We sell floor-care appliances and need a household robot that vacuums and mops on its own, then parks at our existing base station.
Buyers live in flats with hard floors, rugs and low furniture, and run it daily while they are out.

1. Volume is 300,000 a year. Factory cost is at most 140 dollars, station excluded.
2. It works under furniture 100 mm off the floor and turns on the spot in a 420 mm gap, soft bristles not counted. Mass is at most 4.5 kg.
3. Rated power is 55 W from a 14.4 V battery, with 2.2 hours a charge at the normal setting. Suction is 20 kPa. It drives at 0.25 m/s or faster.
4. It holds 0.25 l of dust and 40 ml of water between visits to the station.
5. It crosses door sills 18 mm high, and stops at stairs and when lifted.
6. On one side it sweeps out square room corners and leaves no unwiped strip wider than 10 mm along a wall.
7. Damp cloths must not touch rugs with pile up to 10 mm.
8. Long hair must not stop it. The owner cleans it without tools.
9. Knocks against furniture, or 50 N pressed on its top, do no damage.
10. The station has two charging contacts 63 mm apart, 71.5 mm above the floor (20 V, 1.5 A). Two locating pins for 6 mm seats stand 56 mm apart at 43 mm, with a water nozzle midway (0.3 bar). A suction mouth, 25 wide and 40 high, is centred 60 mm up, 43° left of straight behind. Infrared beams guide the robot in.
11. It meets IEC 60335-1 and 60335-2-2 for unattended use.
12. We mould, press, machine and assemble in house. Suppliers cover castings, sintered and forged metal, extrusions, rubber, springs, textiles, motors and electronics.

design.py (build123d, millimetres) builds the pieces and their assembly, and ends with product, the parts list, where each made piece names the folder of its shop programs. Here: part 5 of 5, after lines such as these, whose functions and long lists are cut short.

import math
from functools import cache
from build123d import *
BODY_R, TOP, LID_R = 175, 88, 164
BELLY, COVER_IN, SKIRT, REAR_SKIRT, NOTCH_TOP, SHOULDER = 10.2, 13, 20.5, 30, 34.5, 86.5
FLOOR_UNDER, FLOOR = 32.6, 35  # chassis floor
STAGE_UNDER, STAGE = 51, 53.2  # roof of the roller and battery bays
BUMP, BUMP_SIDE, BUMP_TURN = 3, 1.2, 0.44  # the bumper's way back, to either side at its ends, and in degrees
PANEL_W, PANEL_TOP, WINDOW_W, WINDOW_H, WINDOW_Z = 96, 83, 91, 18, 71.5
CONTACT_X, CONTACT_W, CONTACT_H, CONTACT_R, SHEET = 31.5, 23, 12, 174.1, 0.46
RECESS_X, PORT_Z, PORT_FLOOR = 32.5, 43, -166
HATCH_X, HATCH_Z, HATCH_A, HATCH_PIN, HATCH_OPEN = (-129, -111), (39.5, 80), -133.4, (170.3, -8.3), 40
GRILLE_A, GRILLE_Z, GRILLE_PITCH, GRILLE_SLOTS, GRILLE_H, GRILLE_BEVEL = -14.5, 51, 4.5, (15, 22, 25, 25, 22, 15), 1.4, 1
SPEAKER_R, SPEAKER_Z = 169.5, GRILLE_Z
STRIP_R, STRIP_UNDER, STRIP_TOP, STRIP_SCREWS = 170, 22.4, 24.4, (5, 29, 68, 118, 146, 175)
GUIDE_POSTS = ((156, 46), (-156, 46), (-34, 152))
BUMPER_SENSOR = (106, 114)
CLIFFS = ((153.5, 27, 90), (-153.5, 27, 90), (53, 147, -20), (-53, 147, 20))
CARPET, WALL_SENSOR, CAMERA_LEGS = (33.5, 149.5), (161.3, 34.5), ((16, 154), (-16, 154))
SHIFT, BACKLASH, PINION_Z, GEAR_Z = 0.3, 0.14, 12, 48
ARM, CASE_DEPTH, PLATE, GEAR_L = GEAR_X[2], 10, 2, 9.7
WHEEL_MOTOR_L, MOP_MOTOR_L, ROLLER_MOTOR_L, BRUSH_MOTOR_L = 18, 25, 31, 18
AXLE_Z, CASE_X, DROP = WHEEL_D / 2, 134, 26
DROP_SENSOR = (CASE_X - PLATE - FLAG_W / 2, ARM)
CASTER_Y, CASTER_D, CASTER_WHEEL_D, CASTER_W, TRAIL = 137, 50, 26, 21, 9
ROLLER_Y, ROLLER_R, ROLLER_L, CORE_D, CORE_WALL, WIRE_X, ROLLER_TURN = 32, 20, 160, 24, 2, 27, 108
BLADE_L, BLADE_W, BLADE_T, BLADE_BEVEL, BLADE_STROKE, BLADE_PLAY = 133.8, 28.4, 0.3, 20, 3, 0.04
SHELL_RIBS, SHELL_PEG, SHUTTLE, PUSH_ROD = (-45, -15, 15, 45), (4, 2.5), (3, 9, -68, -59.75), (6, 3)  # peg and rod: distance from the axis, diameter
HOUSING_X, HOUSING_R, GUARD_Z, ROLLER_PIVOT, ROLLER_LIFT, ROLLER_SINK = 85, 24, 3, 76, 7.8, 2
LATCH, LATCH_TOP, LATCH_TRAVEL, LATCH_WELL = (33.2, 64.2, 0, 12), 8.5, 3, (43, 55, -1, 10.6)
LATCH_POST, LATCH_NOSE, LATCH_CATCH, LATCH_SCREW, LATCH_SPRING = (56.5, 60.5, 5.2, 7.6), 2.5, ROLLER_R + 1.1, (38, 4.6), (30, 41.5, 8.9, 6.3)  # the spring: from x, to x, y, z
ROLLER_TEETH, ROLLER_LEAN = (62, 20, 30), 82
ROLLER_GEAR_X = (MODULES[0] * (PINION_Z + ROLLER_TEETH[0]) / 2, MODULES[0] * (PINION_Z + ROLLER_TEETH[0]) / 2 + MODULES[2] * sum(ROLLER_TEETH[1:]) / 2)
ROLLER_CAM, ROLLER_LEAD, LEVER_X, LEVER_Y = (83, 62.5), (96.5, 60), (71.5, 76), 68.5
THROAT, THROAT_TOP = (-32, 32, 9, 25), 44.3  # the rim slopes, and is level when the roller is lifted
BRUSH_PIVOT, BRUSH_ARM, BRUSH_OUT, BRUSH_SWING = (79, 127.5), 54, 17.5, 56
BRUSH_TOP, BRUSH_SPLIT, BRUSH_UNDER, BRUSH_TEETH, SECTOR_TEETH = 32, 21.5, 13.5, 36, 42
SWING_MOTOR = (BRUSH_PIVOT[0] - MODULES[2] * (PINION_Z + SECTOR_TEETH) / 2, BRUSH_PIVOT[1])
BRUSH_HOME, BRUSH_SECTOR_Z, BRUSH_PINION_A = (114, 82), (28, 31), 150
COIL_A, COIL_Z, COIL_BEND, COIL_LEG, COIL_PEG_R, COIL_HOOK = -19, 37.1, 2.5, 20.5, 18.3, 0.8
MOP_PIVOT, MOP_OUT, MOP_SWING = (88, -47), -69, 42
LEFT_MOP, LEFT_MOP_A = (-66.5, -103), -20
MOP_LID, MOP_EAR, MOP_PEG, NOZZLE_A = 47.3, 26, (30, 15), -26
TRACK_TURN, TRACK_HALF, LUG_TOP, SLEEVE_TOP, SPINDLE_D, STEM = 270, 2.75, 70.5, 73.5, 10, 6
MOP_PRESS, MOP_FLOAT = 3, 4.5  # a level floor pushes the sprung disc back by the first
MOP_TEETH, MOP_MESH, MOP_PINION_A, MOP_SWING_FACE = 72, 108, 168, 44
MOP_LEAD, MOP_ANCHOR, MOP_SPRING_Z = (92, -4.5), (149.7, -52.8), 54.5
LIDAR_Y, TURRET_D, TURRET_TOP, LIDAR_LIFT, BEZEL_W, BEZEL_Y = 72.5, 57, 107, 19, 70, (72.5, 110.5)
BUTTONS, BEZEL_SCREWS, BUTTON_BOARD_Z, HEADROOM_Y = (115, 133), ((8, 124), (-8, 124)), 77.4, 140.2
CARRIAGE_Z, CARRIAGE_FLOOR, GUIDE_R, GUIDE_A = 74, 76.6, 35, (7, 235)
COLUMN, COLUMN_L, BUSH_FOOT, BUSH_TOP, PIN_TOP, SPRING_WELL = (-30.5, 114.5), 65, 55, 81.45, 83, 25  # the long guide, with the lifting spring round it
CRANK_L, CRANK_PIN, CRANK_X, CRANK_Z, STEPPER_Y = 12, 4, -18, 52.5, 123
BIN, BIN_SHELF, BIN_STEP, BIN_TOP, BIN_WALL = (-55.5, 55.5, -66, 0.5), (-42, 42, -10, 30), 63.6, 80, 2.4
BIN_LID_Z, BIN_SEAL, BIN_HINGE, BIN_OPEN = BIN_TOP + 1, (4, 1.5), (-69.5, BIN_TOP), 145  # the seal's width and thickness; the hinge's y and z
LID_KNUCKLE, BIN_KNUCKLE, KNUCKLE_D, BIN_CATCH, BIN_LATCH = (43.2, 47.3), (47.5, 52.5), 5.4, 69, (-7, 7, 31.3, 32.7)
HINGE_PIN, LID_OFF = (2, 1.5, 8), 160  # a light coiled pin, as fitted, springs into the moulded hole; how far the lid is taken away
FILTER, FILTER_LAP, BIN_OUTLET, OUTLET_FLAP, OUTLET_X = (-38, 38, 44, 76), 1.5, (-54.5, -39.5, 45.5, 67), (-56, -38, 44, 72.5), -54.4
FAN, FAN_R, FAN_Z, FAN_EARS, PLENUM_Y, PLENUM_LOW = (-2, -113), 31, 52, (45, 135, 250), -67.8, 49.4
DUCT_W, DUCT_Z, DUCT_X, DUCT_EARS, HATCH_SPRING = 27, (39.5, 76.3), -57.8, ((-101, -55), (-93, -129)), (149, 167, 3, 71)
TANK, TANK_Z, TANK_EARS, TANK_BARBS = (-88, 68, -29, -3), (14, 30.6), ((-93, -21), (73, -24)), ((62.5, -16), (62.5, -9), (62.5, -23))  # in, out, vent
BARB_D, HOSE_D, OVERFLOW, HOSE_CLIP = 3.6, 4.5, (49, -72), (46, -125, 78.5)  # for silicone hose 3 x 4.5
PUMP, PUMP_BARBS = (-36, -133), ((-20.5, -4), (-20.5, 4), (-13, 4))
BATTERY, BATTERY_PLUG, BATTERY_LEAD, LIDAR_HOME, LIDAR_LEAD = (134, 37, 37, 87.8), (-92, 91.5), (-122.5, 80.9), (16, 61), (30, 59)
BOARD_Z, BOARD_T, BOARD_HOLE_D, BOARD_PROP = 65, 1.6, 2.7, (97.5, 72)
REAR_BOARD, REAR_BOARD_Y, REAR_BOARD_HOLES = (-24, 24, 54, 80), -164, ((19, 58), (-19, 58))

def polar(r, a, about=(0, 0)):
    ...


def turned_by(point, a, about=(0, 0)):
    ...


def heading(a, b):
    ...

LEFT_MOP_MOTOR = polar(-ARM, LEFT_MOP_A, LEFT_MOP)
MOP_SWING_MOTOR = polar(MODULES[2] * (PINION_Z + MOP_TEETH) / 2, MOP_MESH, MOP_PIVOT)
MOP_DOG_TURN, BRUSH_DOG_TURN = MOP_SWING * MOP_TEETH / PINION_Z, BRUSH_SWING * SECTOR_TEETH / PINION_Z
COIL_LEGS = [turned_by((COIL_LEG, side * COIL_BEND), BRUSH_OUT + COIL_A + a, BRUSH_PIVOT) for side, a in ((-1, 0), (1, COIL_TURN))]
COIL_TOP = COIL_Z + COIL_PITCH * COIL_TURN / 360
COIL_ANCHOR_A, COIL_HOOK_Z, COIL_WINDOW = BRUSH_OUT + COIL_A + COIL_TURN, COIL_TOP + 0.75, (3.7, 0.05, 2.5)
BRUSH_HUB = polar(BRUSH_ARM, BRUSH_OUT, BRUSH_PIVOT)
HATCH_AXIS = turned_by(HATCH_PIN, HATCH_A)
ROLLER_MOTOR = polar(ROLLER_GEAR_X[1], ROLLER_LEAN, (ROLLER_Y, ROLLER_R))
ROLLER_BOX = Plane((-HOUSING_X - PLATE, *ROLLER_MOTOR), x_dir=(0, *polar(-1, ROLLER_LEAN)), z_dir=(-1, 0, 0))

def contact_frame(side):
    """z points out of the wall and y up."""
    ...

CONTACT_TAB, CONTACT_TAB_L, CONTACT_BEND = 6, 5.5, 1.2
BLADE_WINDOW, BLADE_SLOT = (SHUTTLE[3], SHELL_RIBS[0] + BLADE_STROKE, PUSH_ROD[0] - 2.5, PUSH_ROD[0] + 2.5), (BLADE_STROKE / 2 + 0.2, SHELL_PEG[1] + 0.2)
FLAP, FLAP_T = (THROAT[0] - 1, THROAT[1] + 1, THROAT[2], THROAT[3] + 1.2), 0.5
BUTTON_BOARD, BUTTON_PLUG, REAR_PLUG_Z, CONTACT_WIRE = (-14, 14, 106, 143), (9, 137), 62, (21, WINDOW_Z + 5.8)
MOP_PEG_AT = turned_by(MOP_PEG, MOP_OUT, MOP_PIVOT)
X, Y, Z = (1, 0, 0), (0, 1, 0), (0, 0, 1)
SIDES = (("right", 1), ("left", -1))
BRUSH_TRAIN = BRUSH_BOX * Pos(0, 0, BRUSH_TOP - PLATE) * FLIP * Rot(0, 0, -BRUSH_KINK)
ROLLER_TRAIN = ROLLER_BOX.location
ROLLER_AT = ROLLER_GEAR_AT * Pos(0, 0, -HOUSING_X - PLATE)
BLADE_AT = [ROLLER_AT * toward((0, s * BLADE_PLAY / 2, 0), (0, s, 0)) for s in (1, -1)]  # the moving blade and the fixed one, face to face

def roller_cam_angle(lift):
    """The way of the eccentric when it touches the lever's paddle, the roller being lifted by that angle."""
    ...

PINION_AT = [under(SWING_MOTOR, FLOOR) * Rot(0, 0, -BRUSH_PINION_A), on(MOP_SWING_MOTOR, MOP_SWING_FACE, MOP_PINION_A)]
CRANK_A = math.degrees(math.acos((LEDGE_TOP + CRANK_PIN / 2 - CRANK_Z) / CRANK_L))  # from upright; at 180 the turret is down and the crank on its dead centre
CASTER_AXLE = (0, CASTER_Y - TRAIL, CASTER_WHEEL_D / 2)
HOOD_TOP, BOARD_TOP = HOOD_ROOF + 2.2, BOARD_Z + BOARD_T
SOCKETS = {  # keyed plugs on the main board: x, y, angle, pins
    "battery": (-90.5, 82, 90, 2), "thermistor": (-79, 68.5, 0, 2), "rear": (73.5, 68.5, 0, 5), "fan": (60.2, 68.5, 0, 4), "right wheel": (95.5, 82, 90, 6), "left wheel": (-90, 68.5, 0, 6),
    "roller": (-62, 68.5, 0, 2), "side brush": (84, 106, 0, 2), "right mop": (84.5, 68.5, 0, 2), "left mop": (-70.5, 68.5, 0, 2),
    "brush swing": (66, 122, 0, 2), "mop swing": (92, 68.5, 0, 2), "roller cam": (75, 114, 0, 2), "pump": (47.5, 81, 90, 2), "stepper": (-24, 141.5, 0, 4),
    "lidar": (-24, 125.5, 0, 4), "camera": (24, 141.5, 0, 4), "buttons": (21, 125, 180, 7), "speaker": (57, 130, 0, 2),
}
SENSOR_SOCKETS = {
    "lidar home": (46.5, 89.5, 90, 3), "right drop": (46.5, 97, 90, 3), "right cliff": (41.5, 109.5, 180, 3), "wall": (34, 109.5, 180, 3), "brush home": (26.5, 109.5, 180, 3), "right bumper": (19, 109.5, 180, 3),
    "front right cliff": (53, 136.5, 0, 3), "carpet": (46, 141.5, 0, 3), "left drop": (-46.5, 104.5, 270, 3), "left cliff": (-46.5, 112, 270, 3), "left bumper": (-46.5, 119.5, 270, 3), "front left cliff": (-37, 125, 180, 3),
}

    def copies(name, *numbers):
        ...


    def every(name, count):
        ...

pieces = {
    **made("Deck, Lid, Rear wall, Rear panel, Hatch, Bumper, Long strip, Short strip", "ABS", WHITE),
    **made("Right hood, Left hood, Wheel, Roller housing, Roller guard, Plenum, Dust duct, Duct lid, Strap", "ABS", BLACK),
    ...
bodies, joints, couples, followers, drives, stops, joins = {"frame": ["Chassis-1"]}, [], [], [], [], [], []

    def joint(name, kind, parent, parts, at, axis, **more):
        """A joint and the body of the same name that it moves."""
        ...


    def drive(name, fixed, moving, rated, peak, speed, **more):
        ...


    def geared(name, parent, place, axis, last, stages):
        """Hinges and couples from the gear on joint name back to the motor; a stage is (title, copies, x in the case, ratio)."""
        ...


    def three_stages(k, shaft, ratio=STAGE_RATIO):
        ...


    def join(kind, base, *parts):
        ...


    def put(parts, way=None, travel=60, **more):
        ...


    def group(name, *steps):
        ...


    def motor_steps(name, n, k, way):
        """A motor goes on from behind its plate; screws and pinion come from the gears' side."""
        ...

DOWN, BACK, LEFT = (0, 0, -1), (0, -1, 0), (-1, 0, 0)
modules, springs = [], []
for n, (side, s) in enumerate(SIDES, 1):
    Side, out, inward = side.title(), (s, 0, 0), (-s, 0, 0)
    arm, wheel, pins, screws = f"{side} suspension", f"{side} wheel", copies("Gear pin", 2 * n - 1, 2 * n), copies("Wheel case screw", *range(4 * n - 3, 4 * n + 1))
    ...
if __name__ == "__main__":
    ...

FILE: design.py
    def swing_drive(name, n, arm, turn, ratio):
        """A spring swings the arm out. The dog winds it in by the pinion's finger; a knock turns the pinion on ahead of the dog, and doesn't reach the motor."""
        at, pinion, dog = PINION_AT[n - 1].position, f"Swing pinion-{n}", f"Swing dog-{n}"
        joint(f"{name} dog", "hinge", "frame", [dog, f"Micro motor shaft-{n}"], at, Z, range=[0, turn])
        joint(f"{name} pinion", "hinge", "frame", [pinion], at, Z, range=[0, turn])
        couples.append({"follows": f"{name} swing", "drive": f"{name} pinion", "ratio": -1 / ratio, "between": [arm, pinion]})
        followers.append({"joint": f"{name} pinion", "between": [pinion, dog], "toward": -1})
        drive(f"{name} dog", f"Micro motor-{n}", f"Micro motor shaft-{n}", *MICRO_DRIVE)
        stops.append({"joint": f"{name} dog", "at": 0, "between": [dog, "Chassis-1"]})
        join("glue", f"Micro motor shaft-{n}", dog)  # the flat takes the torque, retaining compound keeps it on

    MICRO_DRIVE = (0.06, 0.095, 250)  # the peak is that at the bridge's current limit
    swing_drive("mop", 2, "Right mop lid-1", MOP_DOG_TURN, MOP_TEETH / PINION_Z)
    springs.append({"copy": "Mop spring-1", "from": ["mop swing", [*polar(1.75, heading(MOP_PEG_AT, MOP_ANCHOR), MOP_PEG_AT), MOP_SPRING_Z]], "to": ["frame", [*polar(2, heading(MOP_ANCHOR, MOP_PEG_AT), MOP_ANCHOR), MOP_SPRING_Z]]})

    joint("caster swivel", "hinge", "frame", ["Caster fork-1", "Caster stem-1", "Caster axle-1"], (0, CASTER_Y, FLOOR), Z)
    joint("caster wheel", "hinge", "caster swivel", ["Caster wheel-1", "Caster tyre-1"], CASTER_AXLE, X)

    joint("roller lift", "hinge", "frame", ["Roller housing-1", "Roller guard-1", "Roller case-1", "Roller case cover-1", "Roller motor-1", "Gear pin-9", "Bearing block-1", "Roller bush-1", "Scraper-1", *every("Roller outer ring", 2),
                                            *every("Guard wire", 2), *every("Roller case screw", 4), *every("Roller ear screw", 2), *copies("Motor screw", 11, 12)], (0, ROLLER_PIVOT, ROLLER_R), LEFT, range=[-ROLLER_SINK, ROLLER_LIFT])
    joint("roller", "hinge", "roller lift", ["Roller gear-1", "Roller pin-1", "Roller plug-1", "Idle plug-1", "Fixed blade-1", *(f"{name}-{n}" for name in ("Roller core", "Bristle row", "Roller screw", "Roller inner ring") for n in (1, 2))], (0, ROLLER_Y, ROLLER_R), X)
    # once a turn the bearing block's slanted ring pushes one blade along the other, and a spring brings it back: hair that winds into the combs is sheared
    BLADE_REACH = BLADE_SLOT[0] + (BLADE_SLOT[1] - SHELL_PEG[1]) / 2
    joint("hair blade", "slide", "roller", ["Hair blade-1", "Shuttle-1"], (0, ROLLER_Y, ROLLER_R), X, range=[-BLADE_REACH, BLADE_REACH])
    followers.append({"joint": "hair blade", "between": ["Shuttle-1", "Bearing block-1"], "toward": 1})
    springs.append({"copy": "Blade spring-1", **{end: [body, list((BLADE_AT[0] * Pos(x, PUSH_ROD[0], BLADE_T / 2)).position)] for end, body, x in (("from", "hair blade", SHUTTLE[3]), ("to", "roller", SHELL_RIBS[0] - 0.75))}})
    for n, (side, s) in enumerate(SIDES, 1):
        name, latch = f"{side} latch", f"{side.title()} latch-1"
        joint(name, "slide", "roller lift", [latch, f"Latch washer-{n}", f"Latch screw-{n}"], (s * LATCH_SCREW[0], LATCH_SCREW[1], LATCH_TOP), (-s, 0, 0), range=[0, LATCH_TRAVEL])
        springs.append({"copy": f"Latch spring-{n}", **{end: [body, [s * x, *LATCH_SPRING[2:]]] for end, body, x in (("from", "roller lift", LATCH_SPRING[0]), ("to", name, LATCH_SPRING[1]))}})
        stops += [{"joint": name, "at": end, "between": [latch, "Roller guard-1"]} for end in (0, LATCH_TRAVEL)]
        modules.append(group(name, put(latch), put(f"Latch spring-{n}", Z)))
    geared("roller", "roller lift", ROLLER_TRAIN, X, "Roller gear-1", [("first gear", ["Roller first gear-1"], ROLLER_GEAR_X[0], ROLLER_TEETH[2] / ROLLER_TEETH[1]), ("rotor", ["Motor pinion-6", "Roller motor shaft-1"], 0, ROLLER_TEETH[0] / PINION_Z)])
    drive("roller", "Roller motor-1", "Roller motor shaft-1", 0.05, 0.15, 7800)
    # for work the cam turns back to its first stop, and the module rides on the floor by its own weight
    CAM_TURN = [round(roller_cam_angle(0) - roller_cam_angle(lift), 1) for lift in (-ROLLER_SINK, ROLLER_LIFT)]
    joint("roller cam", "hinge", "frame", ["Cam-1", "Micro motor shaft-3"], (*ROLLER_CAM, STAGE), DOWN, range=CAM_TURN)
    followers.append({"joint": "roller lift", "between": ["Roller housing-1", "Cam-1"], "toward": -1})
    drive("roller cam", "Micro motor-3", "Micro motor shaft-3", *MICRO_DRIVE)

    joint("brush swing", "hinge", "frame", ["Brush arm-1", "Brush arm base-1", "Brush badge-1", "Brush motor-1", *every("Brush pin", 3), *copies("Motor screw", 9, 10)], (*BRUSH_PIVOT, BRUSH_TOP), Z, range=[-BRUSH_SWING, 0])
    swing_drive("brush", 1, "Brush arm-1", BRUSH_DOG_TURN, SECTOR_TEETH / PINION_Z)
    springs.append({"copy": "Brush spring-1", "from": ["brush swing", [*COIL_LEGS[0], COIL_Z]], "to": ["frame", [*COIL_LEGS[1], COIL_TOP]]})
    joint("side brush", "hinge", "brush swing", ["Brush gear-1", "Brush hub-1", "Brush rubber-1", "Brush cap-1", *every("Tuft", 2)], (*BRUSH_HUB, BELLY), Z)
    geared("side brush", "brush swing", BRUSH_TRAIN, Z, "Brush gear-1", three_stages(5, "Brush motor shaft-1", BRUSH_TEETH / PINION_Z))
    drive("side brush", "Brush motor-1", "Brush motor shaft-1", 0.035, 0.1, 1200)

    # a spring lifts the turret and the crank only pushes it down, so a load from above doesn't reach the stepper
    CRANK_TURN = math.floor(10 * (180 - CRANK_A)) / 10
    joint("lidar crank", "hinge", "frame", ["Crank-1", "Stepper shaft-1"], (CRANK_X, STEPPER_Y, CRANK_Z), Y, range=[0, CRANK_TURN])
    joint("lidar lift", "slide", "frame", ["Carriage-1", "Cage-1", "Turret cap-1", "Scanner base-1", *every("Column bush", 2), *every("Cage screw", 3), *every("Scanner screw", 2)], (0, LIDAR_Y, CARRIAGE_Z), Z, range=[-LIDAR_LIFT, 0])
    joint("lidar scan", "hinge", "lidar lift", ["Scanner head-1"], (0, LIDAR_Y, TOP), Z)
    followers.append({"joint": "lidar lift", "between": ["Carriage-1", "Crank-1"], "toward": 1})
    springs.append({"copy": "Turret spring-1", "from": ["frame", [*COLUMN, SPRING_WELL]], "to": ["lidar lift", [*COLUMN, BUSH_FOOT]]})
    drive("lidar crank", "Stepper-1", "Stepper shaft-1", 0.06, 0.08, 50)  # a stepper has no overload: its pull-out torque is the peak
    drive("lidar scan", "Scanner base-1", "Scanner head-1", 0.001, 0.003, 2160)
    joint("fan", "hinge", "frame", ["Impeller-1"], (*FAN, FAN_Z + 15), Z)
    drive("fan", "Blower-1", "Impeller-1", 0.005, 0.01, 330000)

    joint("bumper", "turn-slide", "frame", ["Bumper-1", "Long strip-1", "Short strip-1", "Front frame-1", "Front glass-1", "Side window-1", *every("Lamp lens", 2), *every("Strip screw", 6)], (*GUIDE_POSTS[2], STRIP_TOP), BACK,
          about=Z, range={"slide": [0, BUMP], "turn": [-BUMP_TURN, BUMP_TURN]}, after={"bumper.slide": BUMP / 2})
    joint("hatch", "hinge", "frame", ["Hatch-1"], (*HATCH_AXIS, sum(HATCH_Z) / 2), DOWN, range=[0, HATCH_OPEN])
    joint("lid", "slide", "frame", ["Lid-1", *every("Lid magnet", 4)], (0, 0, TOP), Z, range=[0, LID_OFF], loose=True)  # four pairs of magnets keep it on
    joint("bin", "slide", "frame", ["Bin-1", "Bin flap-1", "Outlet flap-1", "Flap plate-1", "Filter-1", *every("Hinge pin", 2)], (0, -30, BIN_TOP), Z, range=[0, 60], comes_out=True, after={"lid": 90}, holds_by=["Filter gasket-1", "Bin-1"])
    joint("bin lid", "hinge", "bin", ["Bin lid-1", "Bin seal-1"], (0, *BIN_HINGE), X, range=[0, BIN_OPEN], after={"lid": LID_OFF, "bin": 60, "bin latch": 6}, holds_by=["Bin lid-1", "Bin-1"])
    springs.append({"copy": "Hatch spring-1", **{end: [body, [*turned_by((x, HATCH_SPRING[2]), HATCH_A), HATCH_SPRING[3]]] for end, body, x in (("from", "frame", HATCH_SPRING[0]), ("to", "hatch", HATCH_SPRING[1]))}})
    stops += [{"joint": "bumper.slide", "at": end, "between": ["Long strip-1", "Chassis-1"]} for end in (0, BUMP)]
    stops += [{"joint": "lidar lift", "at": 0, "between": ["Carriage-1", "Deck-1"]}, {"joint": "lidar lift", "at": -LIDAR_LIFT, "between": ["Carriage-1", "Chassis-1"]},
              {"joint": "hatch", "at": 0, "between": ["Hatch-1", "Dust duct-1"]}, {"joint": "hatch", "at": HATCH_OPEN, "between": ["Hatch-1", "Rear wall-1"]}]
    stops += [{"joint": name, "at": end, "between": [part, "Chassis-1"]} for name, part, ends in (("brush swing", "Brush arm-1", (0, -BRUSH_SWING)), ("mop dog", "Swing dog-2", [MOP_DOG_TURN]), ("roller cam", "Cam-1", CAM_TURN)) for end in ends]
    stops.append({"joint": "bin lid", "at": BIN_OPEN, "between": ["Bin lid-1", "Bin-1"]})

    join("press", "Chassis-1", *every("Guide pin", 2), "Column-1", *every("Cliff sensor", 4), "Carpet sensor-1", "Speaker-1", "Battery plug-1", *every("Bumper sensor", 2), *copies("Flag sensor", 3, 4))
    join("snap", "Chassis-1", "Bellows-1")
    join("glue", "Chassis-1", "Muffler-1", "Inlet gasket-1", *every("Battery pad", 2))  # these and all other foam pieces are self-adhesive
    join("weld", "Chassis-1", "Plenum-1")
    join("glue", "Plenum-1", "Filter gasket-1", "Fan seat-1")
    join("glue", "Dust duct-1", "Duct gasket-1")
    joins += [[f"Strap pad-{n}", f"Strap-{n}", "glue"] for n in (1, 2)]
    join("glue", "Deck-1", *every("Deck magnet", 4))
    join("glue", "Lid-1", *every("Lid magnet", 4))
    join("press", "Rear panel-1", "Rear window-1", "Refill valve-1")
    joins += [["Rear window-1", contact, "overmould"] for contact in every("Contact", 2)]
    join("glue", "Bumper-1", "Front frame-1", "Side window-1")
    join("glue", "Front frame-1", "Front glass-1", *every("Lamp lens", 2))
    join("press", "Caster fork-1", "Caster stem-1", "Caster axle-1")
    join("overmould", "Caster wheel-1", "Caster tyre-1")
    join("snap", "Roller housing-1", "Roller guard-1")
    join("snap", "Roller guard-1", "Scraper-1")
    joins += [["Roller guard-1", wire, "overmould"] for wire in every("Guard wire", 2)]
    join("press", "Roller case-1", "Gear pin-9", "Roller outer ring-1")
    join("press", "Roller case cover-1", "Roller outer ring-2")
    join("press", "Roller gear-1", *every("Roller inner ring", 2))
    join("press", "Bearing block-1", "Roller bush-1")
    join("weld", "Roller core-1", "Roller core-2", "Idle plug-1")
    join("overmould", "Hair blade-1", "Shuttle-1")
    joins += [[f"Bristle row-{n}", f"Roller core-{n}", "glue"] for n in (1, 2)]
    join("press", "Idle plug-1", "Roller pin-1")
    join("press", "Roller motor shaft-1", "Motor pinion-6")
    join("press", "Brush motor shaft-1", "Motor pinion-5")
    join("weld", "Brush arm-1", "Brush arm base-1")
    join("press", "Brush arm-1", *copies("Brush pin", 2, 3))
    join("press", "Brush arm base-1", "Brush pin-1")
    join("glue", "Brush arm-1", "Brush badge-1")
    join("snap", "Brush gear-1", "Brush hub-1")
    join("weld", "Brush hub-1", "Brush cap-1")
    joins += [["Brush rubber-1", insert, "overmould"] for insert in ("Brush hub-1", *every("Tuft", 2))]
    join("press", "Micro motor shaft-3", "Cam-1")
    join("press", "Stepper shaft-1", "Crank-1")
    join("glue", "Button board-1", *every("Touch pad", 2))
    join("glue", "Cage-1", "Turret cap-1")
    join("press", "Carriage-1", *every("Column bush", 2))
    join("press", "Bin-1", *every("Hinge pin", 2))
    join("glue", "Bin lid-1", "Bin seal-1")
    join("glue", "Outlet flap-1", "Flap plate-1")
    join("press", "Bin-1", "Filter-1")  # by a soft rim, and shut in between its stops and the gasket
    join("glue", "Bin-1", "Bin flap-1", "Outlet flap-1")
    join("weld", "Tank-1", "Tank lid-1")

    BACK_OF = [(ROLLER_AT * Pos(0, s, 0)).position - ROLLER_AT.position for s in (1, -1)]  # the ways from which the roller's two half shells come
    modules += [
        group("blade", put("Hair blade-1"), put("Shuttle-1", X), put("Blade spring-1", BACK_OF[0])),

        group("roller", put("Roller core-2"), put("Fixed blade-1", BACK_OF[0]), put("@blade", BACK_OF[0]), put("Roller core-1", BACK_OF[0]), put("Roller plug-1", LEFT), put("Idle plug-1", X), put("Roller pin-1", X),
              *(put(f"{name}-{n}", way) for name in ("Bristle row", "Roller screw") for n, way in enumerate(BACK_OF, 1)), put("Roller bush-1", X), put("Bearing block-1", X)),
        group("roller cover", put("Roller case cover-1"), put(["Roller inner ring-2", "Roller outer ring-2"], X)),
        group("roller gearbox", put("Roller case-1"), put("Gear pin-9", LEFT), put(["Roller inner ring-1", "Roller outer ring-1"], LEFT), *motor_steps("Roller motor", 1, 6, LEFT),
              put("Roller first gear-1", LEFT), put("Roller gear-1", LEFT), put("@roller cover", LEFT), put(every("Roller case screw", 4), LEFT)),
        group("guard", put(every("Guard wire", 2)), put("Roller guard-1", Z), put("Scraper-1", DOWN)),
        group("roller module", put("Roller housing-1"), put("@roller", DOWN), put("@roller gearbox", LEFT), put(every("Roller ear screw", 2), LEFT), put("@guard", DOWN),
              *(put(f"@{side} latch", path=[[-s * LATCH_TRAVEL, 0, 0], [0, 0, -40]]) for side, s in SIDES), put(every("Latch washer", 2), Z), put(every("Latch screw", 2), Z)),
        group("brush arm", put("Brush arm-1"), put("Brush badge-1", Z), put(every("Brush pin", 3), DOWN), *motor_steps("Brush motor", 1, 5, DOWN), put("First gear-5", DOWN), put("Second gear-5", DOWN), put("Brush gear-1", DOWN), put("Brush arm base-1", DOWN)),
        group("brush", put(["Brush hub-1", *every("Tuft", 2)]), put("Brush rubber-1", Z), put("Brush cap-1", DOWN)),
        group("caster roller", put("Caster wheel-1"), put("Caster tyre-1", X)),
        group("caster", put("Caster fork-1"), put("Caster stem-1", Z), put("@caster roller", DOWN), put("Caster axle-1", X)),
        group("turret", put("Carriage-1"), put("Column bush-1", DOWN), put("Column bush-2", Z), put(["Scanner base-1", "Scanner head-1"], Z), put(every("Scanner screw", 2), DOWN), put("Cage-1", Z), put(every("Cage screw", 3), DOWN), put("Turret cap-1", Z)),
        group("tank", put("Tank-1"), put("Tank lid-1", Z)),
        group("plenum", put("Plenum-1"), put("Filter gasket-1", Y), put("Fan seat-1", Z)),
        group("duct", put("Dust duct-1"), put("Hatch-1", Z), put("Duct lid-1", Z), put("Hatch spring-1", DOWN, 5), put("Duct gasket-1", X)),
        group("rear window", put(every("Contact", 2)), put("Rear window-1", Y)),
        group("rear panel", put("Rear panel-1"), put("@rear window", BACK), put("Refill valve-1", BACK), put("Rear board-1", Y), put(every("Rear board screw", 2), Y)),
        group("rear wall", put("Rear wall-1"), put("@rear panel", Y), put(every("Panel screw", 4), Y)),
        group("bumper", put("Bumper-1"), put("Front frame-1", BACK), put("Front glass-1", BACK), put(every("Lamp lens", 2), BACK), put("Side window-1", LEFT)),
        group("keys", put("Button board-1"), put(every("Touch pad", 2), Z)),
        group("deck", put("Deck-1"), put(every("Deck magnet", 4), Z), put("Bezel-1", Z), put("@keys", DOWN), put(every("Bezel screw", 2), DOWN)),
        group("bin lid", put("Bin lid-1"), put("Bin seal-1", DOWN)),
        group("bin", put("Bin-1"), put("Bin flap-1", Z), put("Outlet flap-1", LEFT), put("Flap plate-1", LEFT), put("Filter-1", BACK), put("@bin lid", path=[[0, 0.7, 0], [0, 0, 40]]), put("Hinge pin-1", X), put("Hinge pin-2", LEFT)),
        group("turret drive", put(["Stepper-1", "Stepper shaft-1"]), put("Crank-1", BACK)),
        *(group(f"strap {n}", put(f"Strap-{n}"), put(f"Strap pad-{n}", DOWN)) for n in (1, 2)),
        group("lid", put("Lid-1"), put(every("Lid magnet", 4), DOWN)),
    ]
    order = [
        *modules, put("Chassis-1"), *(put([f"Micro motor-{n}", f"Micro motor shaft-{n}"], DOWN) for n in (2, 3)),
        # from above: what is fixed to the bare chassis, and the bumper
        put(copies("Micro motor screw", 3, 4, 5, 6), Z), put(["Micro motor-1", "Micro motor shaft-1"], Z),
        put(["Flag sensor-3", "Speaker-1", "Wall sensor-1", "Camera-1", "Muffler-1", "Column-1", *every("Guide pin", 2), *every("Bumper sensor", 2)], Z), put(every("Bumper spring", 2), Z), put("@bumper", Y, 180),
        # from below: the whole underside, which its cover then shuts in
        put([*copies("Micro motor screw", 1, 2), *every("Sensor screw", 3)], DOWN), put(["Long strip-1", "Short strip-1"], DOWN), put(every("Strip screw", 6), DOWN),
        put(["Flag sensor-4", "Carpet sensor-1", "Battery plug-1", "Bellows-1", *every("Cliff sensor", 4), *every("Battery pad", 2)], DOWN), put("@tank", DOWN), put(every("Tank screw", 2), DOWN),
        put("@roller module", DOWN, 90), put("@brush arm", DOWN), put("Swing pinion-1", DOWN), put("Swing dog-1", DOWN), put("@caster", DOWN), put("Battery-1", DOWN),
        put("Bottom cover-1", DOWN), put(every("Cover screw", 9), DOWN), put("@brush", DOWN),
        # from above: drives, air and water, the board with all its plugs, and last the deck
        put("@right arm", Z, 90), put("@left arm", Z, 90), put(["Right hood-1", "Left hood-1"], Z), put(every("Hood screw", 6), Z), put(copies("Flag sensor", 1, 2), Z), put(every("Wheel spring", 2), Z),
        put("@right mop drive", Z), put("Swing pinion-2", Z), put("Swing dog-2", Z), put("@left mop drive", Z), put("Mop fixing screw-1", Z), put(["Mop spring-1", "Turret spring-1", "Cam-1", "Inlet gasket-1"], Z),
        put("Brush spring-1", path=[[*polar(COIL_HOOK + 0.05, COIL_ANCHOR_A + 90), 0], [0, 0, 60]]),
        put("Pump-1", Z), put("@strap 2", Z), put(copies("Strap screw", 3, 4), Z), put("@plenum", Z), put(["Blower-1", "Impeller-1"], Z), put(every("Fan screw", 3), Z), put("@duct", Z), put(every("Duct screw", 2), Z),
        put("@turret", Z), put("@turret drive", Z), put("@strap 1", Z), put(copies("Strap screw", 1, 2), Z), put("Main board-1", Z), put(every("Board screw", 6), Z),
        put("@rear wall", BACK, 180), put(every("Lug screw", 4), Z), put("@deck", Z), put(every("Deck screw", 8), Z), put("@bin", Z), put("@lid", Z),
        put("@right mop", DOWN), put("@left mop", DOWN),
    ]

    def lead(d, finish, *corners):
        """A cable or hose along straight runs with round corners; a corner is (x, y, z), or (x, y, z, body) where it moves."""
        points, owners = [Vector(c[:3]) for c in corners], [c[3] if len(c) > 3 else "frame" for c in corners]
        ways = [(b - a).normalized() for a, b in zip(points, points[1:])]
        through = [[owners[0], points[0], ways[0]]]
        for k in range(1, len(points) - 1):
            if len(set(owners[k - 1:k + 2])) > 1:  # from one body to the next it hangs free
                through.append([owners[k], points[k], ways[k - (owners[k] == owners[k - 1])]])
                continue
            room = min((points[k] - points[k - 1]).length / (1.05 if k == 1 else 2.1), (points[k + 1] - points[k]).length / (1.05 if k == len(points) - 2 else 2.1))
            t = min(room, max(4 * d, 5) * math.tan(math.radians(ways[k - 1].get_angle(ways[k]) / 2)))
            through += [[owners[k], points[k] - ways[k - 1] * t, ways[k - 1]], [owners[k], points[k] + ways[k] * t, ways[k]]]
        through.append([owners[-1], points[-1], ways[-1]])
        return {"d": d, "finish": finish, "through": [[body, [round(v, 2) for v in at], [round(v, 3) for v in way]] for body, at, way in through]}

    def plugged(socket, d, finish, *corners, high=77.5, tags=None):
        """A feed and a return, side by side, that end in a socket of the main board. d is the pair's width; the terminals lie at tags to either side of the first corner."""
        x, y, angle, pins = {**SOCKETS, **SENSOR_SOCKETS}[socket]
        pitch = {"fan": 2.5, "stepper": 1.5, "buttons": 1, **dict.fromkeys(SENSOR_SOCKETS, 1)}.get(socket, 2)
        shifts = [Vector(tags or (d / 2, 0, 0)), *[Vector(2, 2, 1) * d / 8] * (len(corners) - 1)]
        return [lead(0.6 * d, colour, *((*(Vector(c[:3]) + shift * s), *c[3:]) for c, shift in zip(corners, shifts)), *rising(polar(pitch * (pin - (pins + 1) / 2), angle, (x, y)), BOARD_TOP, high)[::-1])
                for s, colour, pin in ((1, finish, 1), (-1, DARK, 2))]

    def rising(at, z, high=77.5):
        return (*at[:2], z), (*at[:2], high)

    RED, DARK, SIGNAL, HOSE = "red plastic", "black rubber", "#e0b020 plastic", "clear silicone hose"
    NOZZLES = [polar(ARM, MOP_OUT + NOZZLE_A, MOP_PIVOT), polar(ARM, LEFT_MOP_A + NOZZLE_A, LEFT_MOP_MOTOR)]
    PUMP_PORTS = [(PUMP[0] + x, PUMP[1] + y) for x, y in PUMP_BARBS]
    MOP_TAGS, PLUG_Z = MOP_LID + PLATE + MOP_MOTOR_L + 2, FLOOR_UNDER - 4.5
    # Supply: pack 14.4 V (16.8 full), 11.7 A if all stall at once; plugs and fuse 15 A. A transistor behind the fuse switches all loads: the power key turns it on, the microcontroller holds it.
    # Off, only a 3.3 V standby regulator for the keys is left, under 0.2 mA. The charger (20 V 1.5 A from the rear contacts) feeds the pack alone; on the dock the 5 V rail runs from the contacts, so the charge ends.
    # 14.4 V: blower 2.8 A and two wheel motors 1.5 A peak (own drivers; speed, direction and tacho lines); roller 1.8 A, mops 1.2 A and side brush 0.5 A peak (one DRV8870 each).
    # 5 V, 3 A buck: brush swing, mop swing and roller cam (limited to 0.3 A), pump and stepper (three DRV8848), scanner 0.2 A, vision module 0.6 A, speaker amplifier.
    # 3.3 V, 0.8 A regulator: microcontroller, inertial unit, headroom sensor, docking receivers, and the cliff, carpet, wall, bumper, drop and home sensors, each on a socket of its own.
    # The microcontroller reads the shunts of the roller, both mops, the side brush and the three small gear motors. A motor at its limit for 0.3 s is jammed, and is switched off;
    # a small gear motor's rise in current tells its stop, and a mop's current whether its pad is on the floor.
    # There is no stop button: cliff, drop, bumper, current and fault signals and the watchdog switch all bridges off. No motor has a brake.
    pairs = [
        [lead(1.8, colour, *((x, BATTERY_PLUG[1] + s * 2.5, PLUG_Z) for x in (-BATTERY[0] / 2, BATTERY_PLUG[0] + 12))) for s, colour in ((-1, RED), (1, DARK))],
        [lead(1.8, colour, (BATTERY_PLUG[0] - 12, BATTERY_PLUG[1] + s * 2.5, PLUG_Z), (-110, 86 + s, PLUG_Z - 4), *rising((BATTERY_LEAD[0] - s * 1.5, BATTERY_LEAD[1] + s), PLUG_Z - 2, BOARD_TOP + 2.6),
              *rising((SOCKETS["battery"][0] + 4, SOCKETS["battery"][1] + s * 2.5), BOARD_TOP + 2.6, BOARD_TOP)) for s, colour in ((-1, RED), (1, DARK))],
        *(plugged(f"{side} wheel", 2, RED, (s * 111.6, ARM, AXLE_Z, f"{side} suspension"), (s * 110.4, ARM, AXLE_Z + 5, f"{side} suspension"), (s * 110.2, ARM, 50), (s * 110.2, ARM, 77.5), tags=(0, 0, 3.5)) for side, s in SIDES),
        plugged("roller", 1.6, RED, (ROLLER_MOTOR_L - HOUSING_X + 2.4, *ROLLER_MOTOR, "roller lift"), (-49, 42, 60, "roller lift"), (-49, 44, 66, "roller lift"), (-49, 52, 77.5), tags=ROLLER_BOX.y_dir * 3.5),
        plugged("side brush", 1.4, RED, (*BRUSH_PIVOT, BRUSH_TOP + BRUSH_MOTOR_L + 2.4, "brush swing"), (*BRUSH_PIVOT, 59, "brush swing"), (90, 130, 64), (94, 122, 77.5), tags=polar(3.5, BRUSH_OUT + 90)),
        plugged("right mop", 1.6, RED, *((*polar(-r, MOP_OUT, MOP_PIVOT), MOP_TAGS, "mop swing") for r in (1, 22)), (74, -10, 70), (84, 10, 77.5), tags=polar(3.5, MOP_OUT + 90)),
        plugged("left mop", 1.6, RED, *((*polar(-r, LEFT_MOP_A, LEFT_MOP_MOTOR), MOP_TAGS) for r in (1, 22)), (-136, -56, 77.5), (-103, -20, 79), (-103, 56, 79), tags=polar(3.5, LEFT_MOP_A + 90)),
        plugged("brush swing", 1.2, RED, (*SWING_MOTOR, FLOOR + 26.4), (SWING_MOTOR[0] + 12, SWING_MOTOR[1] + 9, FLOOR + 26.4), (72, 136, 77.5), tags=(0, 4, 0)),
        plugged("mop swing", 1.2, RED, (*MOP_SWING_MOTOR, MOP_SWING_FACE - 26.4), (MOP_SWING_MOTOR[0] + 6, MOP_SWING_MOTOR[1] + 6, MOP_SWING_FACE - 26.4), (*MOP_LEAD, 20), (*MOP_LEAD, 42), (98, -2, 60), (96, 20, 77.5), tags=(4, 0, 0)),
        plugged("roller cam", 1.2, RED, (*ROLLER_CAM, STAGE_UNDER - 26.4), (ROLLER_CAM[0] + 3, ROLLER_CAM[1], STAGE_UNDER - 31), (*ROLLER_LEAD, 22), (*ROLLER_LEAD, 59), (105, 72, 64), (104, 92, 77.5), tags=(4, 0, 0)),
        plugged("pump", 1.2, RED, (PUMP[0] + 8, PUMP[1] - 4, FLOOR + 6), (PUMP[0] + 12, PUMP[1] - 8, FLOOR + 7), (PUMP[0] + 10, PUMP[1] - 10, 74), (-36, -110, 75), (-30, -83, 74), (36, -83.5, 74), (52, -79, 74), (63, -70, 74), (63, 40, 74), tags=(0, 2, 0)),
        plugged("fan", 2.4, RED, (FAN[0] + 22, FAN[1], FAN_Z + 24), (31, -104, 77), (35, -85, 78.5), (52, -80.5, 78.5), (66, -70, 78), (66, 30, 78)),
        plugged("rear", 2.2, RED, (3, REAR_BOARD_Y + BOARD_T, REAR_PLUG_Z), (0, -150, REAR_PLUG_Z), (14, -147, 74), (27, -128, 74.5), (33, -104, 72), (36, -85, 70.5), (52, -80.5, 70.5), (70, -70, 70), (70, 10, 70), (73, 40, 77.5)),
        plugged("stepper", 1.4, SIGNAL, (CRANK_X, STEPPER_Y + 20, CRANK_Z + 4), (CRANK_X, 148.5, CRANK_Z + 6), (CRANK_X, 148.5, 74), (-34, 146, 78)),
        plugged("lidar", 0.8, "white plastic", (0, LIDAR_Y - 13, CARRIAGE_FLOOR, "lidar lift"), *((x, LIDAR_Y - 13, CARRIAGE_Z - 0.9, "lidar lift") for x in (0, -8)), (-24, 60, STAGE + 0.9), (-34, 64, STAGE + 0.9), (-36, 74, 60), (-39, 100, 70), (-38, 114, 77.5)),
        plugged("camera", 1.2, RED, (30, 154, 73), (30, 154, 78.5), high=78.5),
        # a loop of 150 lets the deck stand beside the robot while this lead is plugged in
        plugged("buttons", 1, SIGNAL, *rising(BUTTON_PLUG, BUTTON_BOARD_Z, 72), (-58, 136.5, 74), (-58, 130, 74), (14, 130, 73), high=74),
        plugged("speaker", 1.2, RED, (*polar(SPEAKER_R - 5, GRILLE_A), SPEAKER_Z + 6), (*polar(SPEAKER_R - 12, GRILLE_A), SPEAKER_Z + 10), (150, -32, 79.5), (102, 20, 79.5), (80, 90, 79.5)),
        *(plugged(name, 1.2, SIGNAL, *rising((x, y), FLOOR), *([(x * 0.7, 50, 77.5)] if y < 100 else [])) for name, (x, y, _) in zip(("right cliff", "left cliff", "front right cliff", "front left cliff"), CLIFFS)),
        plugged("carpet", 1.2, SIGNAL, (*CARPET, FLOOR), (CARPET[0] - 1, CARPET[1] - 2, 40), (42, 148, 56), (43, 148.5, 77.5)),
        plugged("wall", 1.2, SIGNAL, *rising(WALL_SENSOR, FLOOR + 38, 79), (110, 56, 79)),
        *(plugged(f"{side} bumper", 1, SIGNAL, *rising((s * (BUMPER_SENSOR[0] + 4), BUMPER_SENSOR[1]), FLOOR + 10.5, 76), high=76) for side, s in SIDES),
        *(plugged(f"{side} drop", 1, SIGNAL, *rising((s * DROP_SENSOR[0], DROP_SENSOR[1]), HOOD_TOP + 3.4, 76), (s * 104, 46, 76), (s * 90, 66, 79), high=76) for side, s in SIDES),
        plugged("brush home", 1, SIGNAL, *rising(BRUSH_HOME, FLOOR + 3.4, 75), high=75),
        plugged("lidar home", 1, SIGNAL, (LIDAR_HOME[0] + 2.5, LIDAR_HOME[1], STAGE_UNDER - 2), *rising(LIDAR_LEAD, STAGE_UNDER - 2, 70), (41, 66, 76), high=76, tags=(0, 1, 0)),
    ]
    cables = [
        *(wire for pair in pairs for wire in pair),
        *(lead(1, RED if s > 0 else DARK, tuple(contact_frame(s).from_local_coords((0, CONTACT_H / 2 + CONTACT_BEND + SHEET / 2, -CONTACT_BEND - CONTACT_TAB_L))), (s * 29.6, -162.6, WINDOW_Z + 7), (s * 26, -162.4, WINDOW_Z + 5.8), (s * 25, -165.6, WINDOW_Z + 5.8), (s * CONTACT_WIRE[0], REAR_BOARD_Y - 0.3, CONTACT_WIRE[1])) for _, s in SIDES),
        lead(HOSE_D, HOSE, (0, PORT_FLOOR + 10, PORT_Z), (0, -146, PORT_Z), (24, -140, PORT_Z), (33, -112, PORT_Z), (33, -85.3, 60), (52, -80.4, 62), (65, -66, 62), (*TANK_BARBS[0], 62), (*TANK_BARBS[0], FLOOR + 6)),
        lead(HOSE_D, HOSE, *rising(TANK_BARBS[2], FLOOR + 6, 56), (64, -66, 56), (*OVERFLOW, 56), (*OVERFLOW, REAR_SKIRT)),  # vent, and overflow onto the dock's tray
        lead(HOSE_D, HOSE, *rising(TANK_BARBS[1], FLOOR + 6, 67), (64, -68, 67), (52, -80.4, 66.8), (33, -85.3, 66.8), (14, -87, 78), (-40, -86, 78), (*PUMP_PORTS[2], 72), (*PUMP_PORTS[2], FLOOR + 20)),
        lead(HOSE_D, HOSE, *rising(PUMP_PORTS[0], FLOOR + 20, 72), (*NOZZLES[1], 72), (*NOZZLES[1], MOP_LID + 5)),
        # the clip stands as far from the right nozzle swung in as swung out
        lead(HOSE_D, HOSE, *rising(PUMP_PORTS[1], FLOOR + 20, 78.5), (-28, -146, 78.5), (8, -142, 78.5), *((*polar(v, 68, HOSE_CLIP), HOSE_CLIP[2]) for v in (-12, 6)), *((*NOZZLES[0], MOP_LID + z, "mop swing") for z in (12, 5))),
    ]

    product = {
        "name": "Robot vacuum and mop",
        "yearly": 300000,
        "pieces": pieces, "bodies": bodies, "joins": joins, "joints": joints, "couples": couples, "drives": drives, "stops": stops, "springs": springs, "cables": cables, "order": order,
        "followers": followers,
        "limbs": [{"name": "bin flap", "of": "Bin flap-1", "box": [[FLAP[0] - 1, FLAP[2] - 1, -1], [FLAP[1] + 1, THROAT[3] - 2, 2]], "at": [0, THROAT[3] - 2, BIN_STEP + BIN_WALL + FLAP_T], "axis": LEFT, "range": [0, 55]},
                  {"name": "outlet flap", "of": "Outlet flap-1", "box": [[OUTLET_FLAP[0] - 1, OUTLET_FLAP[2] - 1, -1], [OUTLET_FLAP[1] + 1, BIN_OUTLET[3], 2]], "at": [OUTLET_X - FLAP_T, OUTLET_FLAP[0], BIN_OUTLET[3]], "axis": Y, "range": [0, 50], "with": ["Flap plate-1"]},
                  {"name": "bin latch", "of": "Bin lid-1", "box": [[BIN_LATCH[0] - 1, BIN_SHELF[3], BIN_STEP], [BIN_LATCH[1] + 1, BIN_LATCH[3] + 1, BIN_TOP]], "at": [0, sum(BIN_LATCH[2:]) / 2, BIN_TOP], "axis": X, "range": [0, 6]}],
        "bends": [["Bellows-1", "Roller housing-1"]],
        "rolls": {"along": Y, "wheels": [["right wheel", "Tyre-1"], ["left wheel", "Tyre-2"], ["caster wheel", "Caster tyre-1"]]},
        "tools": [{"on": "Bin-1", "at": [0, -30, 50], "payload_kg": 0.15}],
        "show": [
            {"move": {"right mop lift": TRACK_TURN, "left mop lift": -TRACK_TURN, "right mop spin": -TRACK_TURN, "left mop spin": TRACK_TURN, "right mop float": MOP_PRESS, "left mop float": MOP_PRESS}, "seconds": 0.8},
            {"move": {"roll": 250, "right mop spin": -720 - TRACK_TURN, "left mop spin": 720 + TRACK_TURN, "side brush": 1080, "roller": -1800, "lidar scan": 1440, "fan": 3600}, "seconds": 2.2, "steady": True},
            {"move": {"mop dog": MOP_DOG_TURN, "brush dog": BRUSH_DOG_TURN, "lidar crank": CRANK_TURN}, "seconds": 1.2},
            {"move": {"right mop lift": 0, "left mop lift": 0, "right mop spin": -720, "left mop spin": 720, "right mop float": 0, "left mop float": 0, "roller cam": CAM_TURN[1]}, "seconds": 0.8},
            {"move": {"roll": 0, "mop dog": 0, "brush dog": 0, "lidar crank": 0, "roller cam": 0}, "seconds": 1.5},
        ],
        "spec": {"size": [None, None, TURRET_TOP], "grams": 4000, "volts": 14.4, "watts": 55, "run_hours": 2.2,
                 "flows": [{"of": "air", "bar": 0.2, "in": [0, THROAT[2] + 6, THROAT_TOP - 2], "out": [FAN[0] + 34, FAN[1] - 21, FAN_Z + 10], "open": {"bin flap": 55}, "bore": 8},
                           {"of": "water", "bar": 0.3, "in": [*TANK_BARBS[0], FLOOR + 5], "out": [*TANK_BARBS[1], FLOOR + 5], "bore": 1.5}]},
    }
